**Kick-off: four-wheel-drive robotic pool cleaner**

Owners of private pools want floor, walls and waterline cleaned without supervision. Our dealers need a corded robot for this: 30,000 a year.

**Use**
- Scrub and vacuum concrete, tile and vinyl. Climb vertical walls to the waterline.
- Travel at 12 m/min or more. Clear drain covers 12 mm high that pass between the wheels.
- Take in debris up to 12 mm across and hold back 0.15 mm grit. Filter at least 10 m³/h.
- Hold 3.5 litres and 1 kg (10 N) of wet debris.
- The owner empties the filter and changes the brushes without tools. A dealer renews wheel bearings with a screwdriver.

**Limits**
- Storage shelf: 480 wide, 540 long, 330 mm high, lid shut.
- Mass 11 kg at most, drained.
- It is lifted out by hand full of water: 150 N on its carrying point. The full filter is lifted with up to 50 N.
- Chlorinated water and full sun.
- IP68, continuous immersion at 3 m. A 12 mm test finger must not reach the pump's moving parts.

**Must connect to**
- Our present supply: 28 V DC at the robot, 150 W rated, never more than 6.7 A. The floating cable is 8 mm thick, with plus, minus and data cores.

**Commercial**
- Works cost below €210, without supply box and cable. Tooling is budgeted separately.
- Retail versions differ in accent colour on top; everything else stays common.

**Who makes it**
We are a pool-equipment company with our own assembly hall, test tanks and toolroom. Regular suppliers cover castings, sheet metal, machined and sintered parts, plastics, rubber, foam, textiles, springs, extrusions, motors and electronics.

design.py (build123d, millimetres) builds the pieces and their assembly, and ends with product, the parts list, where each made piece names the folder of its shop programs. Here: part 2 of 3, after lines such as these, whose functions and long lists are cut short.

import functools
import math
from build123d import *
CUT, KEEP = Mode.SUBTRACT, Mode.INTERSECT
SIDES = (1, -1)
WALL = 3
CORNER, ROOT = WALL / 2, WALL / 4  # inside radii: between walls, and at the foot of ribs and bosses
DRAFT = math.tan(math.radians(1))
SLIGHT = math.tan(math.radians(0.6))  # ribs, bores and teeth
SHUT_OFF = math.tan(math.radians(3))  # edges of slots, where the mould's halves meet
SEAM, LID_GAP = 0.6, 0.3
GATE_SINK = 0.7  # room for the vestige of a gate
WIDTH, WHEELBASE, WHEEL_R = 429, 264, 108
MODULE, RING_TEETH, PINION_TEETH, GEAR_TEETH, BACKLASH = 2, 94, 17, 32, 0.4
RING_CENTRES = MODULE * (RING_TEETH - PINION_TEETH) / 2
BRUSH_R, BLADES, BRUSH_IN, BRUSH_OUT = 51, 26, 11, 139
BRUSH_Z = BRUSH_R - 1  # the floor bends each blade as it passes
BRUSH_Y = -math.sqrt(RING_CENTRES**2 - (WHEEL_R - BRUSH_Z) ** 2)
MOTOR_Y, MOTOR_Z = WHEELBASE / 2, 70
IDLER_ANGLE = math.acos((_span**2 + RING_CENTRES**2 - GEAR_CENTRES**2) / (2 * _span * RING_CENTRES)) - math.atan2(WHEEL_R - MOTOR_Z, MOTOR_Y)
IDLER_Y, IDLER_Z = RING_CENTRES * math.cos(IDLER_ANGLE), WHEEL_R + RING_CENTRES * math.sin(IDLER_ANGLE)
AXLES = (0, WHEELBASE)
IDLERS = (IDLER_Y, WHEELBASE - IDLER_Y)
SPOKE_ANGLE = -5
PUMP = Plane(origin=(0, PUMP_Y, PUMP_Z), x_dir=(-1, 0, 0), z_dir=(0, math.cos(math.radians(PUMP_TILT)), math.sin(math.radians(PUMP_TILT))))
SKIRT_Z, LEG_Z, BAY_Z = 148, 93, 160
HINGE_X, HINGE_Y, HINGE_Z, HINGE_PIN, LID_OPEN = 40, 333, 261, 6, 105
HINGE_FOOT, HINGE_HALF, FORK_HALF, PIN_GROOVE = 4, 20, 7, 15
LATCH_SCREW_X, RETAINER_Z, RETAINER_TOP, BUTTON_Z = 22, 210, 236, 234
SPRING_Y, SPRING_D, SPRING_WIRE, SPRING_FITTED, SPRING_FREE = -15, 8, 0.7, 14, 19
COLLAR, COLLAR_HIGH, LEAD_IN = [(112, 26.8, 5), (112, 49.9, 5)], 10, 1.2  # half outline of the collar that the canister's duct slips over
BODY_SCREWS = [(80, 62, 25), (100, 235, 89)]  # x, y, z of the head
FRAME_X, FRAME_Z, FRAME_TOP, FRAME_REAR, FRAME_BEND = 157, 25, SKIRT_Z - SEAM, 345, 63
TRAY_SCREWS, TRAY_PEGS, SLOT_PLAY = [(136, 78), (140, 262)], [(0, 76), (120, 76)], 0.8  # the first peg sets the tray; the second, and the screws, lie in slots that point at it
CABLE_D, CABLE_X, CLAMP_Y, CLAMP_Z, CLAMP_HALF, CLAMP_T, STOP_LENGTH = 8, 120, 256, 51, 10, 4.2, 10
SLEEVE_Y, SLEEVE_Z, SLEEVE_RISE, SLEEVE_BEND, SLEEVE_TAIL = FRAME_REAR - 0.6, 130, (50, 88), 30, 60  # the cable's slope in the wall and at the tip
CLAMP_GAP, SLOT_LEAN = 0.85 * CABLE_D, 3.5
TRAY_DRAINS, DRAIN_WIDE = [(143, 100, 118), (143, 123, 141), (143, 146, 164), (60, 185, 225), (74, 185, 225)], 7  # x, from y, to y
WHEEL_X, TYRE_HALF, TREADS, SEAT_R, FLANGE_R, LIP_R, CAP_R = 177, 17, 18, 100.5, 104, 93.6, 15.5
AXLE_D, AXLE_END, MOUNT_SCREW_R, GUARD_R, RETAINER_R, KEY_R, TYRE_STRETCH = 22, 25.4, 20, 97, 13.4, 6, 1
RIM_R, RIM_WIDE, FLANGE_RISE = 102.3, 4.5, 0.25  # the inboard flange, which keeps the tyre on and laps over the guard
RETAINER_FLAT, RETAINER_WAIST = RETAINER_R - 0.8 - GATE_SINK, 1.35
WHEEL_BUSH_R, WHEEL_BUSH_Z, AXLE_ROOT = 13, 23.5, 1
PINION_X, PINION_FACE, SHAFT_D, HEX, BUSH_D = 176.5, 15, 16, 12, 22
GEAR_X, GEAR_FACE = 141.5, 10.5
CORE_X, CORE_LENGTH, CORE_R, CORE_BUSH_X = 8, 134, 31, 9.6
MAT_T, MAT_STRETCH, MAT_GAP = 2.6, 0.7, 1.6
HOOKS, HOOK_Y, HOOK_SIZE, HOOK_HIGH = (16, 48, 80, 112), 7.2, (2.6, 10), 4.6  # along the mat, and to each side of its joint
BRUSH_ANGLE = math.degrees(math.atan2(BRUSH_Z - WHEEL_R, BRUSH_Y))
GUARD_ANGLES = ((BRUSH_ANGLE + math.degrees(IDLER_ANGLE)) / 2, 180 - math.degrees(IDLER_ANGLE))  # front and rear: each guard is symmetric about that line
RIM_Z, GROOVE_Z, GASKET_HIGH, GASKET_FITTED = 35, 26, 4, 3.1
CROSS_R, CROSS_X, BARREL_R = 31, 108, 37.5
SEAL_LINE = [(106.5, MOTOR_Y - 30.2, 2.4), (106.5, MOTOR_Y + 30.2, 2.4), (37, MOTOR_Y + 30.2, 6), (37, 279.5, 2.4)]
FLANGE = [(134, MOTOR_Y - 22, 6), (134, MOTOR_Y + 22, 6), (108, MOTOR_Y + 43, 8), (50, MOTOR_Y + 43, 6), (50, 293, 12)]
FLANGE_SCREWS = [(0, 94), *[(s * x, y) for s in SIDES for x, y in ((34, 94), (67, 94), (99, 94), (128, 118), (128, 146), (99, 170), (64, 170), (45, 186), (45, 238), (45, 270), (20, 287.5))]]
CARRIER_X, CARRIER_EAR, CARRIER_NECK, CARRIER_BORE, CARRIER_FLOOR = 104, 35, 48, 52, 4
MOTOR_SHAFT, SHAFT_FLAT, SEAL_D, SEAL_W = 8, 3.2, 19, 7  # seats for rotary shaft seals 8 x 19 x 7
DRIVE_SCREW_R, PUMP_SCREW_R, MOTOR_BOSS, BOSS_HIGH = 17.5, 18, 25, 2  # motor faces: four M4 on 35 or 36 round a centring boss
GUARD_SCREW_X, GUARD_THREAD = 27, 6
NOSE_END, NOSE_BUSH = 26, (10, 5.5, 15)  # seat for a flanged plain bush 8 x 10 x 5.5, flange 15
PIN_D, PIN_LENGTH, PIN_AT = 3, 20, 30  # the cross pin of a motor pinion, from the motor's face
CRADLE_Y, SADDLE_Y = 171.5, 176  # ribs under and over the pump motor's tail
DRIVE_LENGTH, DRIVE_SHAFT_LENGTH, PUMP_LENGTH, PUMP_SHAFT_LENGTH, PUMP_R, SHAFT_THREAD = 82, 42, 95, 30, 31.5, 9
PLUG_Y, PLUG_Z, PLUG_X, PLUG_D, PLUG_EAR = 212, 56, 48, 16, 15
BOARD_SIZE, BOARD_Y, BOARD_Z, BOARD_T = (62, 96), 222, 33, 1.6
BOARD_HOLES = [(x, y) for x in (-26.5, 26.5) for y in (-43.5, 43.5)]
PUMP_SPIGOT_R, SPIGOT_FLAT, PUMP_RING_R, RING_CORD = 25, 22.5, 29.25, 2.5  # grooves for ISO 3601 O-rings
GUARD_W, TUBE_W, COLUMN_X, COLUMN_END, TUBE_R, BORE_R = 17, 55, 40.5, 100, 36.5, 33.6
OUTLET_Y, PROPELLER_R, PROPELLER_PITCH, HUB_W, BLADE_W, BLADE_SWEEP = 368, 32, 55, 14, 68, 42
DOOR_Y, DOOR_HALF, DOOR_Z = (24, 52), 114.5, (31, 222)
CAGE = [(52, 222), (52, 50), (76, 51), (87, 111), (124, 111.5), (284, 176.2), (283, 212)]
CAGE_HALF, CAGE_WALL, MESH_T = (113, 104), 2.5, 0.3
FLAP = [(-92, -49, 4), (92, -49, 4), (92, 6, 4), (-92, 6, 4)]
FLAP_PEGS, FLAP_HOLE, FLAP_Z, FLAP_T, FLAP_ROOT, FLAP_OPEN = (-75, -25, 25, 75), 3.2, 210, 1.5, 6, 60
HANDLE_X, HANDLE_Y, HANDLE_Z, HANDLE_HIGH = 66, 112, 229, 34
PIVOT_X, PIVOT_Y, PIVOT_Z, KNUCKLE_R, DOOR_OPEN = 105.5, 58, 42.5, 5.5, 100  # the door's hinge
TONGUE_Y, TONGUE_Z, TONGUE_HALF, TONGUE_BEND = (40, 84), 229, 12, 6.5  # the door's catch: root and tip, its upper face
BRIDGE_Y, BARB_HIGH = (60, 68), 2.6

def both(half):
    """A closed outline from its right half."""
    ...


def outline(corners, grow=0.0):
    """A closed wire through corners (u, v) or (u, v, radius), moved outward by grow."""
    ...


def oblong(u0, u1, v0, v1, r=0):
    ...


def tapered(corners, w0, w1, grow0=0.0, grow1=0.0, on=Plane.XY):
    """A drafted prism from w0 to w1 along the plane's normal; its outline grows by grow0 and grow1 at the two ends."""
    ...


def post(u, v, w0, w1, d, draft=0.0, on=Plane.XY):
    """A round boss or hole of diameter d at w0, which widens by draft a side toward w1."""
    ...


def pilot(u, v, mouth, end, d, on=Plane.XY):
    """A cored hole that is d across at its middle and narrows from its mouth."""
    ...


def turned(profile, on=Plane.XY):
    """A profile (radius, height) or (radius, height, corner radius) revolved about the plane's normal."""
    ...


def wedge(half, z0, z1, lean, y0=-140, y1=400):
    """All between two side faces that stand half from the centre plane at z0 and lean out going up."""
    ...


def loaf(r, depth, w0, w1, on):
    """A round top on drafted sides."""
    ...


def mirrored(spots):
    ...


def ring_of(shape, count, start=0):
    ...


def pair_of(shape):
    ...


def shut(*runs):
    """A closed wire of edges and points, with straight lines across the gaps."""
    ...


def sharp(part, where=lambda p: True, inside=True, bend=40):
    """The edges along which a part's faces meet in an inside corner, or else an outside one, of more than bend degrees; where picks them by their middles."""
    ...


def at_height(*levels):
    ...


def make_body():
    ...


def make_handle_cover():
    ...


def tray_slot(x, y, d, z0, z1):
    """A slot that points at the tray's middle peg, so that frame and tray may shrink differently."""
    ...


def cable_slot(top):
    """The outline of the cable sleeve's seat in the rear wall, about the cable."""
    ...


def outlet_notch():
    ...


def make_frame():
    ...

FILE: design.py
def make_cable_clamp():
    """Squeezes the cable on a rib of the frame, between two teeth; the stop that is moulded on the cable bears on its front edge."""
    with BuildPart() as clamp:
        add(tapered(oblong(-CLAMP_HALF - 5.5, CLAMP_HALF + 5.5, -5.5, 5.5, 5), 0, CLAMP_T, 0, -0.1))
        add([tapered(oblong(-4.5, 4.5, y - 0.4, y + 0.4), -0.6, 0, 0, 0.5) for y in (-3.8, 3.8)])
        add([pilot(s * CLAMP_HALF, 0, -1, CLAMP_T + 1, 4.3) for s in SIDES], mode=CUT)
    return clamp.part


# ---------------------------------------------------------------- wheels, gears and brushes; z runs outward along the axle


def teeth(count, z, thin, tip, root):
    """An involute outline, 20 degrees, with a tooth on +X and each flank set back by thin."""
    pitch = MODULE * count / 2
    base = pitch * math.cos(math.radians(20))
    involute = lambda r: math.sqrt(max(r * r / base**2 - 1, 0)) - math.acos(min(base / r, 1))
    half = lambda r: math.pi / count / 2 - thin / pitch + involute(pitch) - involute(r)
    start = max(root, base)
    radii = [start, start + 0.45 * (tip - start), tip]
    runs = []
    for k in range(count):
        spot = lambda r, way: (r * math.cos(2 * math.pi * k / count + way * half(r)), r * math.sin(2 * math.pi * k / count + way * half(r)), z)
        flanks = [Edge.make_three_point_arc(*[spot(r, way) for r in radii[::-way]]) for way in (-1, 1)]
        runs += [spot(root, -1), *flanks, spot(root, 1)] if root < base else flanks
    return shut(*runs)


def spur(count, face):
    pitch = MODULE * count / 2
    return Solid.make_loft([teeth(count, z, BACKLASH / 4 + z * SLIGHT, pitch + MODULE - z * SLIGHT, pitch - 1.25 * MODULE - z * SLIGHT) for z in (0, face)], ruled=True)


def hexagon(across):
    return [(across / math.sqrt(3) * math.cos(k * math.pi / 3), across / math.sqrt(3) * math.sin(k * math.pi / 3)) for k in range(6)]


def knurl(r0, r1, z0, z1, count):
    """Low ribs along a seat, which bite into what is stretched over it; they rise from z0 to z1."""
    section = lambda r, z, high: Plane.XY.offset(z) * outline([(r - 0.5, -1 - high), (r + high, 0), (r - 0.5, 1 + high)])
    return ring_of(Solid.make_loft([section(r0, z0, 0.2), section(r1, z1, 0.5)], ruled=True), count)


def three_spokes(half, reach, bend):
    arm = [(reach, -half, 0), (reach, half, 0), (half / math.sqrt(3), half, bend)]
    return [(u * math.cos(a) - v * math.sin(a), u * math.sin(a) + v * math.cos(a), r) for a in (0, 2 * math.pi / 3, 4 * math.pi / 3) for u, v, r in arm]


@functools.cache
def make_wheel():
    """Three raised spokes outside, the ring gear inside, and a channel for the tyre between two flanges."""
    pitch, web, seat, outer, hub = MODULE * RING_TEETH / 2, 21, 2 * TYRE_HALF, WIDTH / 2 - WHEEL_X, WHEEL_BUSH_R - 0.04
    spokes = lambda wall: Solid.make_loft([Plane.XY.offset(z - wall) * outline(three_spokes(half - 0.5 * wall, 95, 40)) for z, half in ((web + 2, 33), (29, 23.5), (36, 18))])
    face = lambda wall, reach: turned([(0, 10), (reach + 0.3, 10), (reach, 31 - wall), (CAP_R + 4.5, 35 - wall), (0, 35 - wall)])
    groove = Solid.make_loft([Plane.YZ.offset(u) * outline([(0, 35.2 - u * 0.06 - deep + 1.2), (wide, 37.5 - u * 0.06), (-wide, 37.5 - u * 0.06)]) for u, deep, wide in ((28, -0.3, 1), (46, 1.4, 5.5), (66, 1.4, 6), (84, -0.3, 2))])
    room = spokes(WALL) & face(WALL + 0.3, 89.5)
    with BuildPart() as wheel:
        add(turned([(0, 0), (GUARD_R + 1, 0), (GUARD_R + 1.1, -RIM_WIDE), (RIM_R - 0.1, -RIM_WIDE, 2), (RIM_R, -FLANGE_RISE), (SEAT_R - seat * SLIGHT, 0),
                    (SEAT_R, seat), (FLANGE_R, seat + FLANGE_RISE), (FLANGE_R - 0.1, outer, 2), (96.9, outer, 1.5), (96.7, web + WALL, 1.45), (LIP_R + 0.2, web + WALL, 1.45),
                    (LIP_R, outer - 1.3), (LIP_R - 0.8, outer - 0.5), (91.3, outer - 0.5), (90.5, outer - 1.3), (90.1, web + WALL, CORNER), (0, web + WALL)]))
        add(spokes(0) & face(0, 91.2))
        add([rib for rib in knurl(SEAT_R - (seat - 2) * SLIGHT, SEAT_R, 2, seat - 1, TREADS) if abs(rib.center().X) > 0.7 * SEAT_R])  # only where the slides draw off them
        add(Solid.make_loft([teeth(RING_TEETH, z, -BACKLASH / 4 - (web - z) * SLIGHT, pitch + 2.4 + (web - z) * SLIGHT, pitch - 1.6 + (web - z) * SLIGHT) for z in (-1, web)], ruled=True), mode=CUT)
        add(room.fillet(CORNER, sharp(room, lambda p: p.Z > web + 1, inside=False)), mode=CUT)
        add(turned([(0, 0.8), (hub + 2.5, 0.8), (hub + 2.75, WHEEL_BUSH_Z - WALL, CORNER), (CAP_R + 2.8, WHEEL_BUSH_Z - WALL), (CAP_R + 3.2, 33), (0, 33)]))
        fillet(sharp(wheel, lambda p: math.hypot(p.X, p.Y) < CAP_R + 4), CORNER)
        add(turned([(0, -1), (hub - 24 * SLIGHT, -1), (hub, WHEEL_BUSH_Z - 0.5), (hub + 0.5, WHEEL_BUSH_Z), (CAP_R - 0.1, WHEEL_BUSH_Z), (CAP_R, 31.5), (CAP_R + 1.5, 31.7), (CAP_R + 4.1, 35.2), (CAP_R + 4.1, 40), (0, 40)]), mode=CUT)
        add(ring_of(groove, 3), mode=CUT)
    return wheel.part


@functools.cache
def make_tyre():
    """A centre rib with a fine ridge and round pads, a pip on each pad, and two cleats between each pair of pads."""
    bore, base = SEAT_R - TYRE_STRETCH, WHEEL_R - 2.8
    radial = Plane.YZ
    pad = post(0, 0, base - 2, WHEEL_R - 0.8, 20.5, -0.25, radial)
    pip = post(0, 0, WHEEL_R - 0.9, WHEEL_R - 0.08, 6, -0.8, radial)
    ridge = lambda stations: Solid.make_loft([Plane.XY.offset(z) * outline([(base - 3, -w), (top, -0.35 * w), (top, 0.35 * w), (base - 3, w)]) for z, top, w in stations], ruled=True)
    cleat = ridge([(-15, base - 0.4, 1.6), (-12, WHEEL_R - 1.1, 2.3), (0, WHEEL_R - 0.55, 2.6), (12, WHEEL_R - 1.1, 2.3), (15, base - 0.4, 1.6)])
    nibs = [ridge([(s * 12, base - 0.1, 1.3), (s * 15.2, base - 0.2, 1.7)]) for s in SIDES]
    with BuildPart() as tyre:
        add(turned([(bore - 2 * TYRE_HALF * SLIGHT, -TYRE_HALF), (base - 1.2, -TYRE_HALF, 1.5), (base, -4.5), (WHEEL_R - 0.45, -3.5), (WHEEL_R - 0.4, -0.7), (WHEEL_R, 0), (WHEEL_R - 0.4, 0.7), (WHEEL_R - 0.45, 3.5), (base, 4.5),
                    (base - 1.2, TYRE_HALF), (bore + 0.6, TYRE_HALF), (bore, TYRE_HALF - 0.6)]))
        add([shape for part, start in ((pad, 0), (cleat, 7.5), (cleat, 12.5), (nibs[0], 0), (nibs[1], 0)) for shape in ring_of(part, TREADS, start)])
        add(ring_of(pip, TREADS))
    return tyre.part


def make_hub_cap():
    """Snaps over the retainer's three lobes and stands still; a blade in its notch prises it off."""
    r = RETAINER_R
    dome = lambda u, z, top: Edge.make_three_point_arc((u, z), (0, top), (-u, z)).trim(0, 0.5)
    with BuildPart() as cap:
        with BuildSketch(Plane.XZ):
            add(Face(shut((r + 0.1, 0.2), (CAP_R - 0.5, 0.2), (CAP_R - 0.6, 5.6), dome(CAP_R - 1.8, 7.1, 11.2), dome(r - 1.1, 5.4, 9.3).reversed(), (r - 1, WALL), (r + 0.05, WALL), (r + 0.08, 1.25), (r - 0.4, 1.25), (r - 0.4, 0.95))))
        revolve(axis=Axis.Z)
        add(tapered(oblong(r + 0.3, r + 4, -2.5, 2.5), 4, 12, 0, 0.2), mode=CUT)
    return cap.part


def make_wheel_retainer():
    """Two pegs key it to the stub axle, so that the wheel can't undo its screw. A flat between two lobes keeps the gate's vestige off the cap."""
    r, flat, waist = RETAINER_R, RETAINER_FLAT, RETAINER_WAIST
    with BuildPart() as retainer:
        add(turned([(2.15, 0), (r - 0.63, 0), (r - 0.6, waist), (r - 0.63, WALL), (2.15, WALL)]))
        add(ring_of(turned([(10, waist), (r, waist), (r - 0.02, 1.9), (r - 0.7, WALL), (10, WALL)]) & tapered(oblong(0, 20, -3.5, 3.5), 1, 4, 0, -0.1), 3))
        add([post(0, s * KEY_R, 0, -2.6, 2.45, -DRAFT) for s in SIDES])
        add(tapered([(-r, 0), (0.03 - flat, 0), (-flat, waist), (0.03 - flat, WALL), (-r, WALL)], -8, 8, on=Plane.XZ), mode=CUT)
    return retainer.part


def make_wheel_mount():
    """The stub axle, piloted in the frame."""
    r, end = AXLE_D / 2, WALL + AXLE_END
    with BuildPart() as mount:
        add(turned([(r - 2.8, -16.5), (r - 0.7, -16.5), (r - 0.17, -15.8), (r, 0, AXLE_ROOT), (MOUNT_SCREW_R + 6, 0), (MOUNT_SCREW_R + 5.9, WALL, 1), (r, WALL, AXLE_ROOT), (r - 0.25, end - 0.6), (r - 0.8, end),
                    (1.62, end), (1.47, end - 14), (4.1, end - 14), (4.3, end - WALL, ROOT), (r - 3.3, end - WALL, ROOT)]))
        with PolarLocations(MOUNT_SCREW_R, 3):
            Hole(4.3 / 2)
        add([post(0, s * KEY_R, end + 1, end - WALL - ROOT, 2.7) for s in SIDES], mode=CUT)
    return mount.part


def make_wheel_bush():
    """Pressed into the wheel; its flange runs against the retainer, its other end against the mount."""
    r, bore, low, top = WHEEL_BUSH_R, AXLE_D / 2 + 0.1, AXLE_END - 25, 25
    with BuildPart() as bush:
        add(turned([(bore + 0.7, low), (r - 0.6, low), (r - 22 * SLIGHT, low + 0.6), (r, WHEEL_BUSH_Z), (CAP_R - 0.5, WHEEL_BUSH_Z), (CAP_R - 0.5, top), (bore - 0.25, top), (bore, low + 0.7)]))
    return bush.part


def guard_disc():
    """Shuts the ring gear off from debris and fingers; its rolled rim stands inside the wheel's."""
    bore = AXLE_D / 2 + 0.3
    with BuildPart() as disc:
        add(turned([(bore, 0), (GUARD_R - 3.2, 0, 1.5), (GUARD_R - 3.1, -3.5, 1.2), (GUARD_R - 0.1, -3.5, 1.5), (GUARD_R, 0), (GUARD_R - 0.1, WALL), (bore + 0.8, WALL), (bore + 0.03, WALL - 0.8)]))
        with PolarLocations(MOUNT_SCREW_R, 3):
            Hole(4.3 / 2)
    return disc.part


def make_front_guard():
    """Passes the idler's and the brush's shaft; a fine groove carries the seam of the leg on."""
    spread = math.degrees(IDLER_ANGLE) - GUARD_ANGLES[0]
    groove = tapered(oblong(-GUARD_R + 5, -40, LEG_Z - WHEEL_R - SEAM, LEG_Z - WHEEL_R), -0.1, 0.4, 0.3, 0).rotate(Axis.Z, -GUARD_ANGLES[0])
    with BuildPart() as guard:
        add(guard_disc())
        add([groove, groove.mirror(Plane.XZ)], mode=CUT)
        with PolarLocations(RING_CENTRES, 2, -spread, 2 * spread, endpoint=True):
            Hole(BUSH_D / 2 + 0.3)
    return guard.part


def make_rear_guard():
    """Passes the idler's shaft only."""
    with BuildPart() as guard:
        add(guard_disc())
        with Locations((RING_CENTRES, 0)):
            Hole(BUSH_D / 2 + 0.3)
    return guard.part


def make_pinion():
    """Meshes with a wheel's ring; its hexagon fits into an idler gear or a brush core."""
    shoulder = GEAR_X + GEAR_FACE + 0.5 - PINION_X
    with BuildPart() as pinion:
        add(spur(PINION_TEETH, PINION_FACE))
        add(post(0, 0, 0, shoulder, SHAFT_D, -SLIGHT))
        add(tapered(hexagon(HEX), shoulder - 9 + GATE_SINK, shoulder, -0.1, 0))  # it seats on its shoulder; the gated end stays off the socket's floor
        add(turned([(0, -40), (2.05, -40), (2.25, shoulder + 2), (4.7, shoulder + 2), (5.1, WALL), (11.6, WALL), (11.9, PINION_FACE + 1), (0, PINION_FACE + 1)]), mode=CUT)
    return pinion.part


def make_bush():
    """Its flange is caught between its seat and the part that runs against it."""
    r, bore, length = BUSH_D / 2, SHAFT_D / 2 + 0.2, 21
    with BuildPart() as bush:
        add(turned([(bore + 0.5, 2), (r + 3, 2), (r + 3, 0), (r, 0), (r - 20.4 * SLIGHT, 0.6 - length), (r - 0.8, -length), (bore - 23 * SLIGHT, -length), (bore - SLIGHT, 1.4)]))
    return bush.part


def gear_blank(hub):
    with BuildPart() as gear:
        add(spur(GEAR_TEETH, GEAR_FACE))
        add(turned([(hub, -1), (27, -1), (26.8, 3.75), (hub + 0.2, 3.75)]), mode=CUT)
        add(turned([(hub, GEAR_FACE + 1), (27, GEAR_FACE + 1), (26.8, 6.75), (hub + 0.2, 6.75)]), mode=CUT)
    return gear.part


def make_idler_gear():
    with BuildPart() as gear:
        add(gear_blank(9.3))
        add([post(0, 0, 1, -1, 18.6), post(0, 0, GEAR_FACE - 1, GEAR_FACE + 0.5, 18), post(0, 0, 0, -13, 8.8, -DRAFT)])
        add(tapered(hexagon(HEX + 0.1), 2, GEAR_FACE + 1, -0.1, 0), mode=CUT)
        add(pilot(0, 0, 3, -14, 3.1), mode=CUT)
    return gear.part


def d_bore(mouth, end):
    """Close on a motor's D shaft at its end, drafted toward its mouth."""
    def section(z):
        r, flat = (v + 0.02 + (end - z) * SLIGHT for v in (MOTOR_SHAFT / 2, SHAFT_FLAT))
        half = math.sqrt(r * r - flat * flat)
        return shut(Edge.make_three_point_arc((flat, half, z), (-r, 0, z), (flat, -half, z)))
    return Solid.make_loft([section(mouth), section(end)], ruled=True)


def make_motor_pinion():
    """The shaft's cross pin lies in a slot of the hub and carries the torque; the end screw only keeps the gear on."""
    end, mouth = CARRIER_X + DRIVE_SHAFT_LENGTH - GEAR_X, CARRIER_X + PIN_AT - 2.5 - GEAR_X
    slot = oblong(-PIN_LENGTH / 2 - 0.3, PIN_LENGTH / 2 + 0.3, -PIN_D / 2, PIN_D / 2, 0.5)
    with BuildPart() as gear:
        add(gear_blank(7))
        add([post(0, 0, 1, mouth, 14, -SLIGHT), tapered(slot, mouth, 4, 2.4, 2.55)])
        add(post(0, 0, end + WALL, GEAR_FACE + 1, 8.5, DRAFT), mode=CUT)
        add([post(0, 0, end, mouth - 1, MOTOR_SHAFT + 0.04, SLIGHT), tapered(slot, mouth - 1, 3, 0.08, -0.06)], mode=CUT)
        add([post(0, 0, mouth, mouth + 0.6, MOTOR_SHAFT + 1.2, -0.9), post(0, 0, 0, GEAR_FACE, 4.3)], mode=CUT)
    return gear.part


def hook_spots():
    """For each hook of a brush core: its outline, as seen from the mat's joint, and the height of the drum under its middle."""
    wide, long = HOOK_SIZE
    return [(oblong(s * HOOK_Y - wide / 2, s * HOOK_Y + wide / 2, z - long / 2, z + long / 2, 1.2), math.sqrt((CORE_R - z * SLIGHT) ** 2 - HOOK_Y**2)) for z in HOOKS for s in SIDES]


def drum():
    """A brush core's outside."""
    end, socket = GEAR_X + GEAR_FACE + 0.5 - CORE_X, GEAR_X + 2 - CORE_X
    return turned([(0, 0), (CORE_R + 2.5, 0), (CORE_R + 2.5, 2.8), (CORE_R, 2.8), (CORE_R - 131 * SLIGHT, CORE_LENGTH), (12.4, CORE_LENGTH), (12.3, socket), (9.7, socket), (9.55, end), (0, end)])


def make_brush_core():
    """Two rows of hooks take the mat's edges; they lean toward its joint, so that its tension draws it down on them."""
    end, mid, socket = GEAR_X + GEAR_FACE + 0.5 - CORE_X, 64, GEAR_X + 2 - CORE_X
    seat, bore = CORE_BUSH_X - CORE_X, BUSH_D / 2 - 0.04
    rib = lambda z0, z1, g0, g1: tapered(oblong(12, 28.3, -0.7, 0.7), z0, z1, g0, g1)
    hooks = [tapered(spot, foot - 1, foot + HOOK_HIGH, 0.05, -0.05, Plane.YZ).translate((0, 0, BRUSH_IN - CORE_X)) for spot, foot in hook_spots()]
    with BuildPart() as core:
        add([drum(), *hooks])
        add(turned([(13.2, -1), (27.8, -1), (27.1, mid - 1.5), (13.85, mid - 1.5)]) - ring_of(rib(-2, mid, 0, 0.7), 4), mode=CUT)
        add(turned([(12.4, CORE_LENGTH), (27.8, CORE_LENGTH), (27.05, mid + 1.5), (13.15, mid + 1.5)]) - ring_of(rib(mid, CORE_LENGTH + 1, 0.75, 0), 4), mode=CUT)
        add(turned([(0, -1), (14.4, -1), (14.3, seat), (bore, seat), (bore - (socket - WALL - seat) * SLIGHT, socket - WALL), (4.2, socket - WALL), (4, socket - 16), (0, socket - 16)]), mode=CUT)
        add(tapered(hexagon(HEX + 0.1), socket, end + 0.5, -0.1, 0), mode=CUT)
        add(pilot(0, 0, socket + 1, socket - 17, 3.1), mode=CUT)
    return core.part


def mat_openings():
    """The joint of a brush mat, and the eyes along its two edges."""
    joint = tapered(oblong(-MAT_GAP / 2, MAT_GAP / 2, -1, BRUSH_OUT - BRUSH_IN + 1), 26, 36, 0, 0.1, Plane.YZ)
    return [joint, *[tapered(spot, foot - 2, foot + MAT_T + 1, 0, 0.06, Plane.YZ) for spot, foot in hook_spots()]]


def make_brush():
    """A bladed mat, wrapped round its core and stretched onto the hooks: it is changed in place, without tools."""
    length, bore = BRUSH_OUT - BRUSH_IN, CORE_R - MAT_STRETCH
    with BuildPart() as brush:
        with BuildSketch():
            for k in range(BLADES):
                tip = BRUSH_Z if k == 1 else BRUSH_R
                Polygon((bore - 1, -1.15), (tip, -0.6), (tip, 0.6), (bore - 1, 1.15), align=None, rotation=360 * (k + 0.5) / BLADES)
        extrude(amount=length)
        add(post(0, 0, 0, length, 2 * (bore + MAT_T), -SLIGHT))
        add([post(0, 0, 0, length, 2 * bore, -SLIGHT), *mat_openings()], mode=CUT)
    return brush.part

# ---------------------------------------------------------------- motor block and outlet


def block_shape(wall=0):
    """The T of the motor housing: a crosswise loaf for the drives, a sloping one for the pump."""
    across = Plane((0, MOTOR_Y, MOTOR_Z), (0, 1, 0), (1, 0, 0))
    cross = loaf(CROSS_R - wall, 45, -120, 120, across) & wedge(CROSS_X - wall + 0.3, 20, 120, -SLIGHT)
    barrel = loaf(BARREL_R - wall, 110, -190, WALL - wall, PUMP) & tapered([(103 + wall, 28), (320, 28), (320, 180), (122 + wall, 180)], -60, 60, on=Plane.YZ)
    return cross + barrel


def spigot(grow=0.0):
    """The outline of the pump carrier's pilot; its flat clocks the pump and takes the motor's torque."""
    r, flat = PUMP_SPIGOT_R + grow, SPIGOT_FLAT + grow
    half = math.sqrt(r * r - flat * flat)
    return shut(Edge.make_three_point_arc((half, -flat), (0, r), (-half, -flat)))


def housing_ports():
    """The openings in its walls: for a drive, the plug and the pump."""
    across = Plane((0, MOTOR_Y, MOTOR_Z), (0, 1, 0), (1, 0, 0))
    bore, neck = CARRIER_BORE / 2, CARRIER_NECK / 2 + 0.2
    drive = turned([(0, CROSS_X - 5), (neck, CROSS_X - 5), (neck, CROSS_X), (bore - 0.04, CROSS_X), (bore + 0.05, CROSS_X + 9), (bore + 0.6, CROSS_X + 10), (0, CROSS_X + 10)], across)
    plug = turned([(0, BARREL_R - 4), (PLUG_D / 2, BARREL_R - 4), (PLUG_D / 2 + 0.15, PLUG_X - 1), (PLUG_D / 2 + 0.6, PLUG_X), (0, PLUG_X)], Plane((0, PLUG_Y, PLUG_Z), (0, 1, 0), (1, 0, 0)))
    pump = Solid.make_loft([PUMP.offset(w) * spigot(grow) for w, grow in ((-1, 0.06), (WALL - 0.4, 0.1), (WALL, 0.5), (WALL + 1, 0.5))], ruled=True)
    return drive, plug, pump


def bolt_circle(r, start=0):
    return [(r * math.cos(a), r * math.sin(a)) for a in (math.radians(start + 90 * k) for k in range(4))]


def pump_screws():
    return bolt_circle(PUMP_SCREW_R, 45)


def boss_recess():
    """A carrier's profile from the floor of the recess for the motor's centring boss to its face."""
    boss = MOTOR_BOSS / 2 + 0.05
    return [(boss, BOSS_HIGH + 0.2), (boss + 0.03, 0.4), (boss + 0.4, 0)]


def seal_band(half, z0, z1, grow=0.0, least=0.0):
    """A band along the seal line, half wide to each side at z0 and wider by grow at z1; its inner corners keep the least radius."""
    inner = [(x, y, max(r, half + least) if least and r < half else r) for x, y, r in SEAL_LINE]
    return tapered(both(SEAL_LINE), z0, z1, half, half + grow) - tapered(both(inner), z0, z1, -half, -half - grow)


@functools.cache
def make_motor_housing():
    drive, plug, pump = housing_ports()
    ears, plug_ears = [MOTOR_Y + s * CARRIER_EAR for s in SIDES], [PLUG_Y + s * PLUG_EAR for s in SIDES]
    with BuildPart() as housing:
        add(block_shape() & Solid.make_box(400, 400, 200, Plane((-200, 0, RIM_Z))))
        add(tapered(both([(108, MOTOR_Y - 43, 8), *FLANGE]), RIM_Z, RIM_Z + WALL))
        add(block_shape(WALL), mode=CUT)
        fillet(sharp(housing, bend=60), CORNER)
        add((tapered(oblong(-40, 40, SADDLE_Y - 0.7, SADDLE_Y + 0.7), 72, 132, 0, 60 * SLIGHT) & block_shape(WALL / 3)) - loaf(PUMP_R + 0.25, 60, -120, 0, PUMP))  # centres the pump motor's tail
        add(seal_band(1.1, GROOVE_Z + GASKET_FITTED, RIM_Z + 1, 0.1))
        add(pair_of(post(MOTOR_Y, MOTOR_Z, CROSS_X + 10, CROSS_X - 1.5, 58.6, DRAFT, Plane.YZ)))
        for y in ears:
            add(pair_of(post(y, MOTOR_Z, CROSS_X + 10, CROSS_X - 1.5, 8, DRAFT, Plane.YZ)))
            add(pair_of(tapered(oblong(y - 2 * (y > MOTOR_Y) * 3.5, y + 2 * (y < MOTOR_Y) * 3.5, MOTOR_Z - 1.5, MOTOR_Z + 1.5), CROSS_X - 1.5, CROSS_X + 9, 0, -0.15, Plane.YZ)))
        add([post(y, PLUG_Z, PLUG_X, BARREL_R - 1, d, DRAFT, Plane.YZ) for y, d in ((PLUG_Y, PLUG_D + 5), *[(y, 6.5) for y in plug_ears])])
        fillet(sharp(housing, lambda p: abs(p.Y - SADDLE_Y) < 2 and p.Z > RIM_Z + WALL), ROOT)
        fillet(max(Wire.combine(sharp(housing, at_height(RIM_Z))), key=lambda w: w.length).edges(), ROOT)
        add([*pair_of(drive), plug, pump], mode=CUT)
        add([shape for y in ears for shape in pair_of(pilot(y, MOTOR_Z, CROSS_X + 11, CROSS_X - 2, 2.8, Plane.YZ))], mode=CUT)
        add([pilot(y, PLUG_Z, PLUG_X + 1, PLUG_X - 10.6, 2.3, Plane.YZ) for y in plug_ears], mode=CUT)
        add([post(x, y, RIM_Z - 1, RIM_Z + WALL + 1, 3.9) for x, y in FLANGE_SCREWS], mode=CUT)
    return housing.part


def tray_plate(grow):
    """The side view of the frame's belly, grown outward."""
    return tapered([(40, FRAME_Z), (FRAME_REAR - 1.1, FRAME_Z, FRAME_BEND), (FRAME_REAR + 1.25, 160), (40, 160)], -160, 160, grow, grow, Plane.YZ)


@functools.cache
def make_tray():
    """Closes the motor housing and the robot's belly."""
    cradle = [(MOTOR_Y - 15, FRAME_Z - 1), (MOTOR_Y + 15, FRAME_Z - 1), (MOTOR_Y + 14, MOTOR_Z - 10), (MOTOR_Y - 14, MOTOR_Z - 10)]
    board = [(x, BOARD_Y + y) for x, y in BOARD_HOLES]
    with BuildPart() as tray:
        add(tray_plate(WALL) - tray_plate(0))
        add(tapered(both([(152, 68, 10), (152, 275, 20), (140, 360)]), 10, 170), mode=KEEP)
        add(tapered(both([(160, 10), (160, 30), (112, 70, 60), (102, FRAME_TOP, 26)]), -400, 0, on=Plane.XZ), mode=KEEP)
        add(seal_band(4.5, FRAME_Z - 1, RIM_Z, -0.15, CORNER))
        add([post(x, y, RIM_Z, FRAME_Z - 0.5, 7.6, DRAFT) for x, y in FLANGE_SCREWS])
        add([post(x, y, BOARD_Z, FRAME_Z - 1, 6.5, DRAFT) for x, y in board])
        add(pair_of((tapered(cradle, 30, 50, on=Plane.YZ) & tapered([(38.6, 20), (41.4, 20), (40.9, 65), (39.1, 65)], -200, 0, on=Plane.XZ)) - post(MOTOR_Y, MOTOR_Z, 30, 50, 36.6, on=Plane.YZ)))
        add(pair_of(tapered(oblong(16, 28, CRADLE_Y - 0.9, CRADLE_Y + 0.9), FRAME_Z - 1, 64, 40 * SLIGHT, 0) - post(0, 0, -120, 0, 2 * PUMP_R + 0.1, on=PUMP)))  # bear the pump motor's tail
        fillet(sharp(tray), ROOT)
        add([turned([(0, -1), (2.5, -1), (2.48, 2.1), (1.9, 2.7), (0, 2.7)], Plane((x, y, FRAME_Z))) for x, y in TRAY_PEGS])
        add([seal_band(2, GROOVE_Z, RIM_Z + 1, 0.15), outlet_notch()], mode=CUT)
        fillet(sharp(tray, at_height(GROOVE_Z)), 0.6)
        add([pilot(x, y, RIM_Z + 1, FRAME_Z - 0.6, 2.8) for x, y in FLANGE_SCREWS], mode=CUT)
        add([pilot(x, y, BOARD_Z + 1, FRAME_Z - 0.6, 2.3) for x, y in board], mode=CUT)
        add([tray_slot(x, y, 4.3, FRAME_Z - 4, FRAME_Z + 1) for x, y in mirrored(TRAY_SCREWS)], mode=CUT)
        add([post(x, y, FRAME_Z - 4, FRAME_Z + 1, 10) for x, y, _ in mirrored(BODY_SCREWS[1:])], mode=CUT)  # ways to the body's screws
        add([tapered(oblong(x - DRAIN_WIDE / 2, x + DRAIN_WIDE / 2, *span, 3), FRAME_Z - 4, FRAME_Z + 1) for x, *span in mirrored(TRAY_DRAINS)], mode=CUT)  # the frame drains through these
    return tray.part


def make_gasket():
    with BuildPart() as gasket:
        add(seal_band(1.3, 0, GASKET_HIGH / 2, 0.03).fuse(seal_band(1.3, GASKET_HIGH, GASKET_HIGH / 2, 0.03)))
    return gasket.part


def make_seal_carrier():
    """Carries a drive motor, its shaft seal and, in the nose, a bush next to the gear; the room between seal and bush is packed with grease. The O-ring lies between its neck and the housing's bore."""
    neck, pilot, seat = CARRIER_NECK / 2, CARRIER_BORE / 2 - 0.15, CROSS_X + 10 - CARRIER_X
    seal, shoulder, bush, bush_end = SEAL_D / 2 - 0.1, BOSS_HIGH + 0.4 + SEAL_W, NOSE_BUSH[0] / 2 - 0.025, NOSE_END - NOSE_BUSH[1] + 0.8
    with BuildPart() as carrier:
        with BuildSketch(Plane.XY.offset(seat)):
            Circle(29)
            SlotOverall(2 * CARRIER_EAR + 10, 10)
        extrude(amount=WALL)
        add(turned([(0, 0), (neck - 0.6, 0), (neck - 0.04, 0.8), (neck + 0.04, 8.5), (pilot - 0.06, 8.5), (pilot, seat), (0, seat)]))
        add(turned([(0, CARRIER_FLOOR), (21.8, CARRIER_FLOOR), (22.1, seat + 4), (0, seat + 4)]), mode=CUT)
        add(turned([(0, 1), (seal + 3.3, 1), (seal + 3.1, shoulder + WALL, 2), (bush + 3.1, shoulder + WALL, 1.5), (bush + 2.8, NOSE_END), (0, NOSE_END)]))
        add(turned([(0, 0), *boss_recess()[::-1], (seal + 0.5, BOSS_HIGH + 0.2), (seal + 0.03, BOSS_HIGH + 0.9), (seal - 0.03, shoulder),
                    (bush - 0.35, shoulder), (bush - 0.2, bush_end), (bush, bush_end), (bush, NOSE_END), (0, NOSE_END)]), mode=CUT)
        with PolarLocations(DRIVE_SCREW_R, 4):
            Hole(4.3 / 2)
        with Locations((CARRIER_EAR, 0), (-CARRIER_EAR, 0)):
            Hole(3.9 / 2)
    return carrier.part


def make_pump_carrier():
    """Stainless, and wet on its outer face: the pump motor is screwed to it metal on metal, and its 32 W of loss pass through it to the pool, for a rise of about 15 K.
    Its pilot is longer than the housing's wall is thick, so the screws load no plastic; the squeeze of its O-ring holds the motor's face against the wall."""
    flange, groove, top, seal, mouth = WALL + 0.1, WALL + 0.76 * RING_CORD, 6.5, SEAL_D / 2 - 0.1, CARRIER_FLOOR + SEAL_W + 0.6
    with BuildPart() as carrier:
        add(Solid.make_loft([Plane.XY.offset(z) * spigot(grow) for z, grow in ((0, -0.5), (0.5, -0.02), (flange, 0))], ruled=True))
        add(turned([(0, flange), (PUMP_RING_R - 1.7, flange), (PUMP_RING_R - 1.6, groove), (PUMP_RING_R + 1.6, groove), (PUMP_RING_R + 1.7, flange), (33, flange), (32.9, top, 1), (22.6, top), (22.5, CARRIER_FLOOR),
                    (seal + 2.2, CARRIER_FLOOR), (seal + 2, mouth), (0, mouth)]))
        add([post(s * GUARD_SCREW_X, 0, GUARD_W, top - 1, 6.5, DRAFT) for s in SIDES])
        add(turned([(0, 0), *boss_recess()[::-1], (4.5, BOSS_HIGH + 0.2), (4.5, CARRIER_FLOOR), (seal - 0.03, CARRIER_FLOOR), (seal + 0.03, mouth - 0.6), (seal + 0.4, mouth), (0, mouth)]), mode=CUT)
        add([post(s * GUARD_SCREW_X, 0, GUARD_W, GUARD_W - GUARD_THREAD, 3) for s in SIDES], mode=CUT)
        add([post(s * GUARD_SCREW_X, 0, GUARD_W, GUARD_W - GUARD_THREAD - 2, 2.5) for s in SIDES], mode=CUT)
        add([post(u, v, 0, CARRIER_FLOOR, 4.3) for u, v in pump_screws()], mode=CUT)
    return carrier.part


def make_board():
    with BuildPart() as board:
        with BuildSketch():
            RectangleRounded(*BOARD_SIZE, 2)
            with Locations(*BOARD_HOLES):
                Circle(1.6, mode=CUT)
        extrude(amount=BOARD_T)
    return board.part


def blade(thick):
    """One blade of constant left-hand pitch, between two radial planes: turning right-handed about the shaft, it throws water rearward."""
    def section(a):
        z, edge = BLADE_W - PROPELLER_PITCH * a / 360, 1 - 0.55 * (a / BLADE_SWEEP) ** 2
        return Plane.XZ.rotated((0, 0, a)) * outline([(6, z - 1.9 * thick * edge), (PROPELLER_R, z - 0.6 * thick * edge), (PROPELLER_R, z + 0.6 * thick * edge), (6, z + 1.9 * thick * edge)])
    return Solid.make_loft([section(BLADE_SWEEP * k / 3) for k in range(-3, 4)])


def make_propeller():
    with BuildPart() as propeller:
        add(turned([(0, HUB_W), (6.9, HUB_W), (7.5, BLADE_W), (7.3, BLADE_W + 16, 1), (0, BLADE_W + 16)]))
        add(ring_of(blade(1.6), 3))
        add(d_bore(HUB_W - 1, PUMP_SHAFT_LENGTH), mode=CUT)
        add(post(0, 0, PUMP_SHAFT_LENGTH + WALL, BLADE_W + 17, 8.6, SLIGHT), mode=CUT)
        add(post(0, 0, 20, 50, 4.3), mode=CUT)
    return propeller.part


def make_pump_guard():
    """Lets water from the filter well in to the propeller."""
    slot = tapered(oblong(28, 40, -2.1, 2.1), GUARD_W + WALL + 1, TUBE_W + 1, 0, 34 * SHUT_OFF)
    with BuildPart() as guard:
        add(turned([(8.3, GUARD_W), (TUBE_R - 0.5, GUARD_W), (TUBE_R, TUBE_W), (BORE_R, TUBE_W), (BORE_R - 0.5, GUARD_W + WALL), (8.3, GUARD_W + WALL)]))
        add([post(s * COLUMN_X, 0, TUBE_W, GUARD_W + 4, 9.8, -SLIGHT) for s in SIDES])
        add([slot.rotate(Axis.Z, 18 + 16 * k) for k in range(10)], mode=CUT)
        add([post(s * GUARD_SCREW_X, 0, GUARD_W - 1, GUARD_W + 4, 3.2) for s in SIDES], mode=CUT)
        add([pilot(s * COLUMN_X, 0, TUBE_W + 1, TUBE_W - 15, 3.1) for s in SIDES], mode=CUT)
        add([post(s * COLUMN_X, 0, TUBE_W - 17.5, GUARD_W, 4.2, SLIGHT) for s in SIDES], mode=CUT)
    return guard.part


def ahead_of(y):
    """In the pump's frame: all before a plane that leans like the rear wall."""
    return PUMP.to_local_coords(tapered([(200, 60), (y + 8, 60), (y - 10, 240), (200, 240)], -90, 90, on=Plane.YZ))


def make_flow_tube():
    """Shrouds the propeller; five vanes straighten the jet, and two rings keep fingers out."""
    vane = tapered(oblong(5, BORE_R + 0.5, -0.8, 0.8), 92, 106, 0.2, 0)
    with BuildPart() as tube:
        add(turned([(BORE_R, TUBE_W), (TUBE_R, TUBE_W), (TUBE_R - 1, 150), (BORE_R + 0.2, 150), (BORE_R - 0.4, 92)]))
        add(ahead_of(OUTLET_Y - WALL), mode=KEEP)
        add([post(s * COLUMN_X, 0, TUBE_W, COLUMN_END, 10.4, -SLIGHT) for s in SIDES])
        add([*ring_of(vane, 5, 90), turned([(0, 92), (7.3, 92), (7, 106), (4.6, 106), (4.4, 94.5), (0, 94.5)])])
        add([turned([(r - 0.7, 92), (r + 0.7, 92), (r + 0.55, 102), (r - 0.55, 102)]) for r in (15.7, 24.5)])
        add([post(s * COLUMN_X, 0, COLUMN_END + 1, TUBE_W - 1, 4.2, SLIGHT) for s in SIDES], mode=CUT)
    return tube.part


def make_outlet_surround():
    rim = both([(22, -50, 30), (64, -14, 16), (64, 14, 16), (22, 50, 30)])
    with BuildPart() as room:
        add(tapered(rim, 80, 170, -WALL + 3, -WALL - 3) & ahead_of(OUTLET_Y - WALL))
        add([post(s * COLUMN_X, 0, COLUMN_END, 150, 13, SLIGHT) for s in SIDES], mode=CUT)
    with BuildPart() as surround:
        add(tapered(rim, 80, 170, 3, -3) & ahead_of(OUTLET_Y))
        add(ahead_of(OUTLET_Y - 13), mode=CUT)
        add([post(s * COLUMN_X, 0, COLUMN_END, 125, 13, SLIGHT) for s in SIDES])
        add(room.part, mode=CUT)
        fillet(sharp(surround), CORNER)
        add(post(0, 0, 80, 170, 2 * BORE_R - 1.2, SLIGHT), mode=CUT)
        add(post(0, 0, 80, 170, 2 * TUBE_R + 0.4, -SLIGHT) & ahead_of(OUTLET_Y - WALL), mode=CUT)
        add(pair_of(tapered([(TUBE_R - 1.2, -3.6), (COLUMN_X + 4.2, -4.4, 3.6), (COLUMN_X + 4.2, 4.4, 3.6), (TUBE_R - 1.2, 3.6)], COLUMN_END + WALL, 150, 0, 0.5)), mode=CUT)
        add([post(s * COLUMN_X, 0, 90, 110, 4.3) for s in SIDES], mode=CUT)
    return surround.part


# ---------------------------------------------------------------- filter canister


def cage_shape(wall=0, ahead=0):
    plan = both([(cage_half(20) - wall, 20), (cage_half(300) - wall, 300)])
    side = [(CAGE[0][0] - wall - ahead, CAGE[0][1] + 0.043 * ahead), (CAGE[1][0] - wall - ahead, CAGE[1][1] - 0.043 * ahead), *CAGE[2:]]
    return tapered(side, -130, 130, -wall, -wall, Plane.YZ) & tapered(plan, 20, 240)


def cage_half(y):
    return CAGE_HALF[0] + (CAGE_HALF[1] - CAGE_HALF[0]) * (y - CAGE[0][0]) / (CAGE[-1][0] - CAGE[0][0])


def cage_windows():
    """The openings in roof and floor, and those in the sides."""
    columns = [(x, x + 43) for x in (-96.5, -46.5, 3.5, 53.5)]
    roof = [tapered(oblong(*u, *v, 3), 203, 230) for u in columns for v in ((72, 104), (120, 168), (175, 221), (228, 274))]
    floor = [tapered(oblong(*u, *v, 3), 100, 190) for u in columns for v in ((132, 175), (182, 225), (232, 274))]
    panes = [[(65, 212, 3), (65, 120, 3), (112, 121, 3), (112, 210, 3)], [(119, 210, 3), (119, 121, 3), (190, 149, 3), (190, 207, 3)], [(197, 207, 3), (197, 152, 3), (272, 182, 3), (272, 204, 3)]]
    return roof + floor, [tapered(pane, -130, 130, on=Plane.YZ) for pane in panes]


def pivot_bore(x0, x1):
    return pilot(PIVOT_Y, PIVOT_Z, PIVOT_X + x0, PIVOT_X + x1, HINGE_PIN + 0.3, Plane.YZ)


def cage_ear():
    """Hangs under the floor; the open door comes against its heel."""
    r, wall, turn = KNUCKLE_R, PIVOT_Y - DOOR_Y[1], math.radians(DOOR_OPEN)
    heel = [(t * math.sin(turn) - wall * math.cos(turn), -t * math.cos(turn) - wall * math.sin(turn)) for t in (5, 9)]
    side = [(-r - 0.2, 9), (-r, -r, r - 0.1), (1, -r), *heel, (heel[1][0] + 1, 9)]
    cheeks = [(PIVOT_X + 0.3, 36), (PIVOT_X + FORK_HALF - 0.1, 36), (PIVOT_X + FORK_HALF, 52), (PIVOT_X + 0.1, 52)]
    return tapered([(PIVOT_Y + y, PIVOT_Z + z, *r) for y, z, *r in side], 0, 130, on=Plane.YZ) & tapered(cheeks, -100, 0, on=Plane.XZ)


def bridge_way():
    """The way of the door's tongue under the bridge, with its lead-in."""
    (front, top), rear = CAGE[0], BRIDGE_Y[1]
    return Solid.make_loft([Plane.XZ.offset(-y) * outline(oblong(-half, half, low, high)) for y, half, low, high in ((front, TONGUE_HALF + 1.2, top, TONGUE_Z + 4.4), (rear, TONGUE_HALF + 0.5, top + 0.2, TONGUE_Z + 0.4))], ruled=True)


@functools.cache
def make_cage():
    """Moulded over its four cloths, which lie flush with its inside."""
    (front, top), half = CAGE[0], TONGUE_HALF + 3.5
    with BuildPart() as cage:
        add(cage_shape())
        add([post(s * HANDLE_X, HANDLE_Y, HANDLE_Z, top - 4, 7.5, DRAFT) for s in SIDES])
        add(tapered([(front, top - 2), (front, top), (BRIDGE_Y[1], top + 0.2), (BRIDGE_Y[1], top - 2)], -half, half, on=Plane.YZ))
        add(tapered(oblong(-half, half, *BRIDGE_Y), top - 1, TONGUE_Z + 4.2, 0, -0.12))
        add(pair_of(cage_ear()))
        add([Solid.make_loft([Plane.XY.offset(z) * outline(oblong(-u, u, y - t, y + t)) for z, u, t in ((top - 4.5, 106, 1.2), (HANDLE_Z - 2, 96, 0.9))]) for y in (HANDLE_Y - 4, HANDLE_Y + 4)])
        add([cage_shape(CAGE_WALL, 5), bridge_way(), *pair_of(pivot_bore(FORK_HALF + 1, -1))], mode=CUT)
        for shapes in (*cage_windows(), cloths()):
            add(shapes, mode=CUT)
        add([pilot(s * HANDLE_X, HANDLE_Y, HANDLE_Z + 1, HANDLE_Z - 10.6, 2.3) for s in SIDES], mode=CUT)
    return cage.part


def mesh_panel(k):
    """The plane and outline of the cloth on the cage's roof, floor or side."""
    face = max((f for f in cage_shape(CAGE_WALL, 5).faces() if f.normal_at().dot(Vector(((0, 0, 1), (0, 0, -1), (1, 0, 0))[k])) > 0.9), key=lambda f: f.area)
    outline_inside = face.outer_wire().offset_2d(-1, Kind.INTERSECTION)
    plane = Plane(face.center(), Vector(0, 1, 0) - face.normal_at() * face.normal_at().Y, -face.normal_at()).offset(-MESH_T)
    corners = [plane.to_local_coords(e @ 0) for e in outline_inside.order_edges()]
    front = plane.to_local_coords(Vector(0, CAGE[0][0] + 9, plane.origin.Z)).X
    return plane, [(max(p.X, front), p.Y, 1.5) for p in corners]


def cloths():
    roof, floor, side = [tapered(corners, 0, MESH_T, on=plane) for plane, corners in map(mesh_panel, range(3))]
    return [roof, floor, *pair_of(side)]


def make_mesh(k):
    with BuildPart() as mesh:
        add(tapered(mesh_panel(k)[1], 0, MESH_T))
    return mesh.part


def make_roof_mesh():
    return make_mesh(0)


def make_floor_mesh():
    return make_mesh(1)


def make_side_mesh():
    return make_mesh(2)


def duct(wall=0):
    (front, rear), (low, top) = DOOR_Y, DOOR_Z
    side = [(front + wall, low - wall), (rear - 0.7 * wall, low - wall), (rear - 1.5 * wall, top - wall), (front + 2.2 + wall, top - wall, 20 - wall)]
    return tapered(side, -130, 130, on=Plane.YZ) & wedge(DOOR_HALF + 1 - wall, low - 5, top + 5, -SLIGHT)


def duct_mouth():
    """The chamfer that finds the collar."""
    (front, rear), low = DOOR_Y, DOOR_Z[0]
    return tapered(both([(DOOR_HALF + 1 - CAGE_WALL, front + CAGE_WALL), (DOOR_HALF + 1 - CAGE_WALL, rear - 0.7 * CAGE_WALL)]), low, low + 3, 0.7 * LEAD_IN, -0.4)


def door_lug():
    r = KNUCKLE_R
    side = [(DOOR_Y[1] - 1, PIVOT_Z - r - 0.15), (PIVOT_Y + r, PIVOT_Z - r, r - 0.1), (PIVOT_Y + r, PIVOT_Z + r, r - 0.1), (DOOR_Y[1] - 1, PIVOT_Z + r + 0.15)]
    cheeks = [(PIVOT_X - FORK_HALF - 0.07, 50), (PIVOT_X - 0.05, 50), (PIVOT_X - 0.2, 65), (PIVOT_X - FORK_HALF + 0.09, 65)]
    return tapered(side, 0, 130, on=Plane.YZ) & tapered(cheeks, 30, 55)


def tongue():
    """The door's catch: its ramp passes under the cage's bridge, and a thumb on its tip (10 N) lets it go."""
    (root, tip), z, top, barb = TONGUE_Y, TONGUE_Z, DOOR_Z[1], BRIDGE_Y[1] + 0.4
    side = [(root - 4, top - 3.5), (root - 3.6, z, 3), (barb, z), (barb, z + BARB_HIGH), (barb + 5, z + BARB_HIGH, 4), (tip, z - 0.8), (tip, z - 2.2), (root, z - 2.7, 1.5), (root, top + 0.15, 1.5),
            (DOOR_Y[1], top), (DOOR_Y[1], top - 2), (root, top - 2)]
    return tapered(side, -20, 20, on=Plane.YZ) & wedge(TONGUE_HALF, top - 4, z + 4, -SLIGHT)


def door_window():
    return tapered(oblong(-85, 85, 168, 200, 6), -DOOR_Y[1] - 1, -DOOR_Y[1] + 5, on=Plane.XZ)


@functools.cache
def make_door():
    """The front of the canister: water rises through it and enters past the flap. It swings down on two pins to empty the cage."""
    rear, top, low = DOOR_Y[1], CAGE[0][1], CAGE[1][1]
    mouth = oblong(-CAGE_HALF[0], CAGE_HALF[0], low + 1.4, top, 5)  # raised at the bottom, to swing clear of the cage's floor
    with BuildPart() as door:
        add(duct())
        add(tapered(mouth, -rear - 6, -rear + 1, -CAGE_WALL - 0.9, -CAGE_WALL - 0.15, Plane.XZ) - tapered(mouth, -rear - 6, -rear + 1, -CAGE_WALL - 2.4, -CAGE_WALL - 2.6, Plane.XZ))
        add([tongue(), *pair_of(door_lug())])
        add([turned([(0, -1), (1.8, -1), (1.8, FLAP_T), (2.04, FLAP_T + 0.1), (1.3, 4.5), (0, 4.5)], Plane((x, rear, FLAP_Z), z_dir=(0, 1, 0))) for x in FLAP_PEGS])
        add([duct(CAGE_WALL), duct_mouth(), door_window(), *pair_of(pivot_bore(1, -FORK_HALF - 1))], mode=CUT)
    return door.part


def make_flap():
    """Origin on the line of its pegs."""
    with BuildPart() as flap:
        add(tapered(FLAP, 0, FLAP_T))
        with Locations(*[(x, 0) for x in FLAP_PEGS]):
            Hole(FLAP_HOLE / 2)
    return flap.part


def make_canister_handle():
    """An arch of channel section on two feet, smooth where the fingers bear."""
    x, high = HANDLE_X, HANDLE_HIGH
    arch = lambda half: tapered(both(half), -9, 9, on=Plane.XZ)
    with BuildPart() as handle:
        add(arch([(x + 7, 0), (x + 6.8, WALL + 2), (x - 7, high + 9, 18)]))
        add(tapered(oblong(-90, 90, -6.3, 6.3), -1, high + 10, -0.25, 0.25), mode=CUT)
        add(arch([(x + 7, 0), (x + 6.88, WALL), (x - 5.6, WALL, 1.5), (x - 13.6, high + WALL, 14.5)]))
        add(arch([(x - 8, -1), (x - 16, high, 12)]), mode=CUT)
        add(tapered(oblong(-90, 90, -9, 9), -1, high + 10, -0.02, -0.5), mode=KEEP)
        add([post(s * x, 0, -1, 4, 3.2) for s in SIDES], mode=CUT)
    return handle.part


# ---------------------------------------------------------------- bought parts


def make_screw(d, length):
    head, high = {2.9: (5.5, 2.4), 3: (5.6, 2.4), 3.5: (6.6, 2.9), 3.9: (7.4, 3.24), 4: (8, 3.1)}[d]
    point = d / 8 if d in (3, 4) else 0.8 * d
    with BuildPart() as screw:
        add(turned([(0, -length), (d / 2 - point / 2, -length), (d / 2, point - length), (d / 2, 0), (head / 2, 0), (head / 2, high, 0.5 * high), (0, high)]))
        add([tapered(oblong(-u, u, -v, v), high - 1.2, high + 1) for u, v in ((0.25 * head, 0.35), (0.35, 0.25 * head))], mode=CUT)
    return screw.part


def make_ring(bore, outer, high):
    with BuildPart() as ring:
        with BuildSketch():
            Circle(outer / 2)
            Circle(bore / 2, mode=CUT)
        extrude(amount=high)
    return ring.part


def make_hinge_pin():
    """Grooved for a DIN 6799 clip, size 4."""
    r, near = HINGE_PIN / 2, 0.74 - PIN_GROOVE
    with BuildPart() as pin:
        add(turned([(0, 2), (4.5, 2), (5, 1.5), (5, 0), (r, 0), (r, near), (2, near), (2, -PIN_GROOVE), (r, -PIN_GROOVE), (r, -16.4), (r - 0.6, -17), (0, -17)]))
    return pin.part


def make_e_clip():
    with BuildPart() as clip:
        add(make_ring(4, 9, 0.7))
        add(tapered([(0, -1.67), (3, -1.67), (5, -2), (5, 2), (3, 1.67), (0, 1.67)], -1, 2), mode=CUT)
    return clip.part


def make_lip_seal():
    r, shaft = SEAL_D / 2, MOTOR_SHAFT / 2
    with BuildPart() as seal:
        add(turned([(shaft + 0.8, 0), (r, 0), (r, SEAL_W), (r - 1.4, SEAL_W), (r - 1.4, 1.6), (shaft + 2, 1.6), (shaft + 1.8, 6), (shaft + 0.6, 6), (shaft, 5), (shaft, 4.4)]))
    return seal.part


def make_o_ring(bore):
    with BuildPart() as ring:
        Torus((bore + RING_CORD) / 2, RING_CORD / 2)
    return ring.part


def make_motor_case(profile, length, screws):
    """Origin on the mounting face; two tags stand on the rear."""
    with BuildPart() as case:
        add(turned([(0, BOSS_HIGH), (MOTOR_BOSS / 2, BOSS_HIGH), (MOTOR_BOSS / 2, 0), *profile, (0, -length)]))
        add([tapered(oblong(u - 0.4, u + 0.4, -2, 2), -length - 4, -length + 1) for u in (-10, 10)])
        add([post(0, 0, BOSS_HIGH + 1, -20, MOTOR_SHAFT + 0.06), *[post(u, v, 1, -8, 4) for u, v in screws]], mode=CUT)
    return case.part


def make_drive_motor():
    return make_motor_case([(21, 0, 1), (21, -30, 1), (18, -30), (18, -DRIVE_LENGTH, 2)], DRIVE_LENGTH, bolt_circle(DRIVE_SCREW_R))


def make_pump_motor():
    return make_motor_case([(PUMP_R, 0, 2), (PUMP_R, -PUMP_LENGTH, 3)], PUMP_LENGTH, pump_screws())


def motor_shaft(length):
    """Tapped M4 at its end."""
    return turned([(0, -19.9), (MOTOR_SHAFT / 2, -19.9), (MOTOR_SHAFT / 2, length - 0.7), (MOTOR_SHAFT / 2 - 0.7, length), (2, length), (2, length - SHAFT_THREAD), (0, length - SHAFT_THREAD)])


def make_drive_shaft():
    with BuildPart() as shaft:
        add(motor_shaft(DRIVE_SHAFT_LENGTH))
        add(post(0, PIN_AT, -5, 5, PIN_D, on=Plane.YZ), mode=CUT)
    return shaft.part


def make_pump_shaft():
    with BuildPart() as shaft:
        add(motor_shaft(PUMP_SHAFT_LENGTH))
        add(Solid.make_box(5, 10, 30, Plane((SHAFT_FLAT, -5, PUMP_SHAFT_LENGTH - 18))), mode=CUT)
    return shaft.part


def make_cross_pin():
    r = PIN_D / 2
    with BuildPart() as pin:
        add(turned([(0, 0), (r - 0.3, 0), (r, 0.3), (r, PIN_LENGTH - 0.3), (r - 0.3, PIN_LENGTH), (0, PIN_LENGTH)]))
    return pin.part


def make_shaft_bush():
    """Origin under its flange."""
    (outer, length, flange), bore = NOSE_BUSH, MOTOR_SHAFT / 2 + 0.03
    with BuildPart() as bush:
        add(turned([(bore, 1), (flange / 2, 1), (flange / 2, 0), (outer / 2, 0), (outer / 2, 1.5 - length), (outer / 2 - 0.3, 1 - length), (bore, 1 - length)]))
    return bush.part


def make_plug():
    """Origin on the housing's boss; the nose carries its O-ring."""
    with BuildPart() as plug:
        with BuildSketch():
            SlotOverall(2 * PLUG_EAR + 9, 9)
            Circle(12)
            with Locations((PLUG_EAR, 0), (-PLUG_EAR, 0)):
                Circle(1.6, mode=CUT)
        extrude(amount=WALL)
        add(turned([(0, -13), (7.3, -13), (7.95, -12), (7.95, 0), (10, 0), (10, 22, 2), (6.5, 26), (5.5, 36), (0, 36)]))
    return plug.part


def sleeve_path():
    """Places and headings of the cable in its sleeve, from the middle of the frame's wall: its entry, the start and end of the bend, and the tip."""
    first, last = [Vector(0, math.cos(math.radians(a)), math.sin(math.radians(a))) for a in SLEEVE_RISE]
    start = first * 12
    end = start + Vector(0, last.Z - first.Z, first.Y - last.Y) * SLEEVE_BEND
    return [(first * -13, first), (start, first), (end, last), (end + last * SLEEVE_TAIL, last)]


def make_cable_sleeve():
    """Moulded on the cable. Its grooved plate sits in the frame's slot under the body's skirt; its tail turns the cable upward, inside the line of the rear tyres."""
    (entry, first), (start, _), (end, last), _ = sleeve_path()
    bend, top = Edge.make_tangent_arc(start, first, end), FRAME_TOP - SLEEVE_Z
    plate = oblong(-11, 11, -17, top, 3)
    run = lambda d, tip: [post(0, 0, 0, (start - entry).length, d, on=Plane(entry, z_dir=first)), Solid.sweep(Face(Wire.make_circle(d / 2, Plane(start, z_dir=first))), bend),
                          post(0, 0, 0, SLEEVE_TAIL, d, (tip - d) / 2 / SLEEVE_TAIL, Plane(end, z_dir=last))]
    with BuildPart() as sleeve:
        add([tapered(corners, y0, y1, on=Plane.XZ) for corners, y0, y1 in ((plate, 2, 4.5), (cable_slot(top), -2, 2), (plate, -5, -2))])
        add(run(13, CABLE_D + 2))
        add(run(CABLE_D, CABLE_D), mode=CUT)
    return sleeve.part


# ---------------------------------------------------------------- assembly


def on_axle(side, x, y, z, angle=0):
    """A place with z outward on that side (1 is the left) and x turned by angle from the rear upward."""
    return Plane((side * x, y, z), (0, math.cos(math.radians(angle)), math.sin(math.radians(angle))), (side, 0, 0)).location


def on_pump(u, v, w, angle=0):
    return PUMP.location * Location((u, v, w), (0, 0, angle))


def from_below(x, y, z):
    return Location((x, y, z), (180, 0, 0))


def tooth_angles():
    """How the wheels, idlers, motor pinion and brush stand so that all teeth mesh."""
    way = lambda a, b: math.degrees(math.atan2(b[1] - a[1], b[0] - a[0]))
    meshed = lambda angle, line: line + 180 + 180 / GEAR_TEETH - (angle - line)
    ratio, motor, (front, rear) = RING_TEETH / PINION_TEETH, (MOTOR_Y, MOTOR_Z), [(y, IDLER_Z) for y in IDLERS]
    in_ring = lambda line: line + (SPOKE_ANGLE - line) * ratio
    first = in_ring(math.degrees(IDLER_ANGLE))
    drive = meshed(first, way(front, motor))
    second, line = meshed(drive, way(motor, rear)), way((WHEELBASE, WHEEL_R), rear)
    wheel, step = line + (second - line) / ratio, 360 / RING_TEETH
    return (SPOKE_ANGLE, wheel + round((SPOKE_ANGLE - wheel) / step) * step), (first, second), drive, in_ring(BRUSH_ANGLE)


def copies(name, *numbers):
    return [f"{name}-{n}" for n in numbers]


def upto(name, count):
    return copies(name, *range(1, count + 1))

if __name__ == "__main__":
    wheel_angles, idler_angles, drive_angle, brush_angle = tooth_angles()
    wheels = [(s, y, WHEEL_R, a) for s in SIDES for y, a in zip(AXLES, wheel_angles)]
    mounts = [(s, y, WHEEL_R, a) for s in SIDES for y, a in zip(AXLES, GUARD_ANGLES)]
    idlers = [(s, y, IDLER_Z, a) for s in SIDES for y, a in zip(IDLERS, idler_angles)]
    brushes = [(s, BRUSH_Y, BRUSH_Z, brush_angle + (3 - s) * 360 / PINION_TEETH) for s in SIDES]
    drives, outputs = [[(s, MOTOR_Y, MOTOR_Z, a) for s in SIDES] for a in (0, drive_angle)]
    drive_screws = [(s, MOTOR_Y + u, MOTOR_Z + v) for s in SIDES for u, v in bolt_circle(DRIVE_SCREW_R)]
    row = lambda piece, x, spots: [on_axle(s, x, *rest) * piece for s, *rest in spots]
    at = lambda piece, places: [(p if isinstance(p, Location) else Location(p)) * piece for p in places]
    screw = functools.cache(make_screw)
    tyre, lip_seal, bonded_seal = make_tyre(), make_lip_seal(), make_ring(4.1, 8, 1)
    side_mesh, side_plane = make_side_mesh(), mesh_panel(2)[0]
    flap_plane = Plane((0, DOOR_Y[1], FLAP_Z), (-1, 0, 0), (0, 1, 0))
    hinge_pin, e_clip, cross_pin = make_hinge_pin(), make_e_clip(), make_cross_pin()
    sleeve_at, clamp_level = Vector(CABLE_X, SLEEVE_Y, SLEEVE_Z), CLAMP_Z - CLAMP_GAP / 2
    spring_foot = (0, SPRING_Y, RETAINER_Z + WALL)
    assembly = Compound(children=[
        make_frame(),  # Frame-1
        make_body(),  # Body-1
        make_handle_cover(),  # Handle cover-1
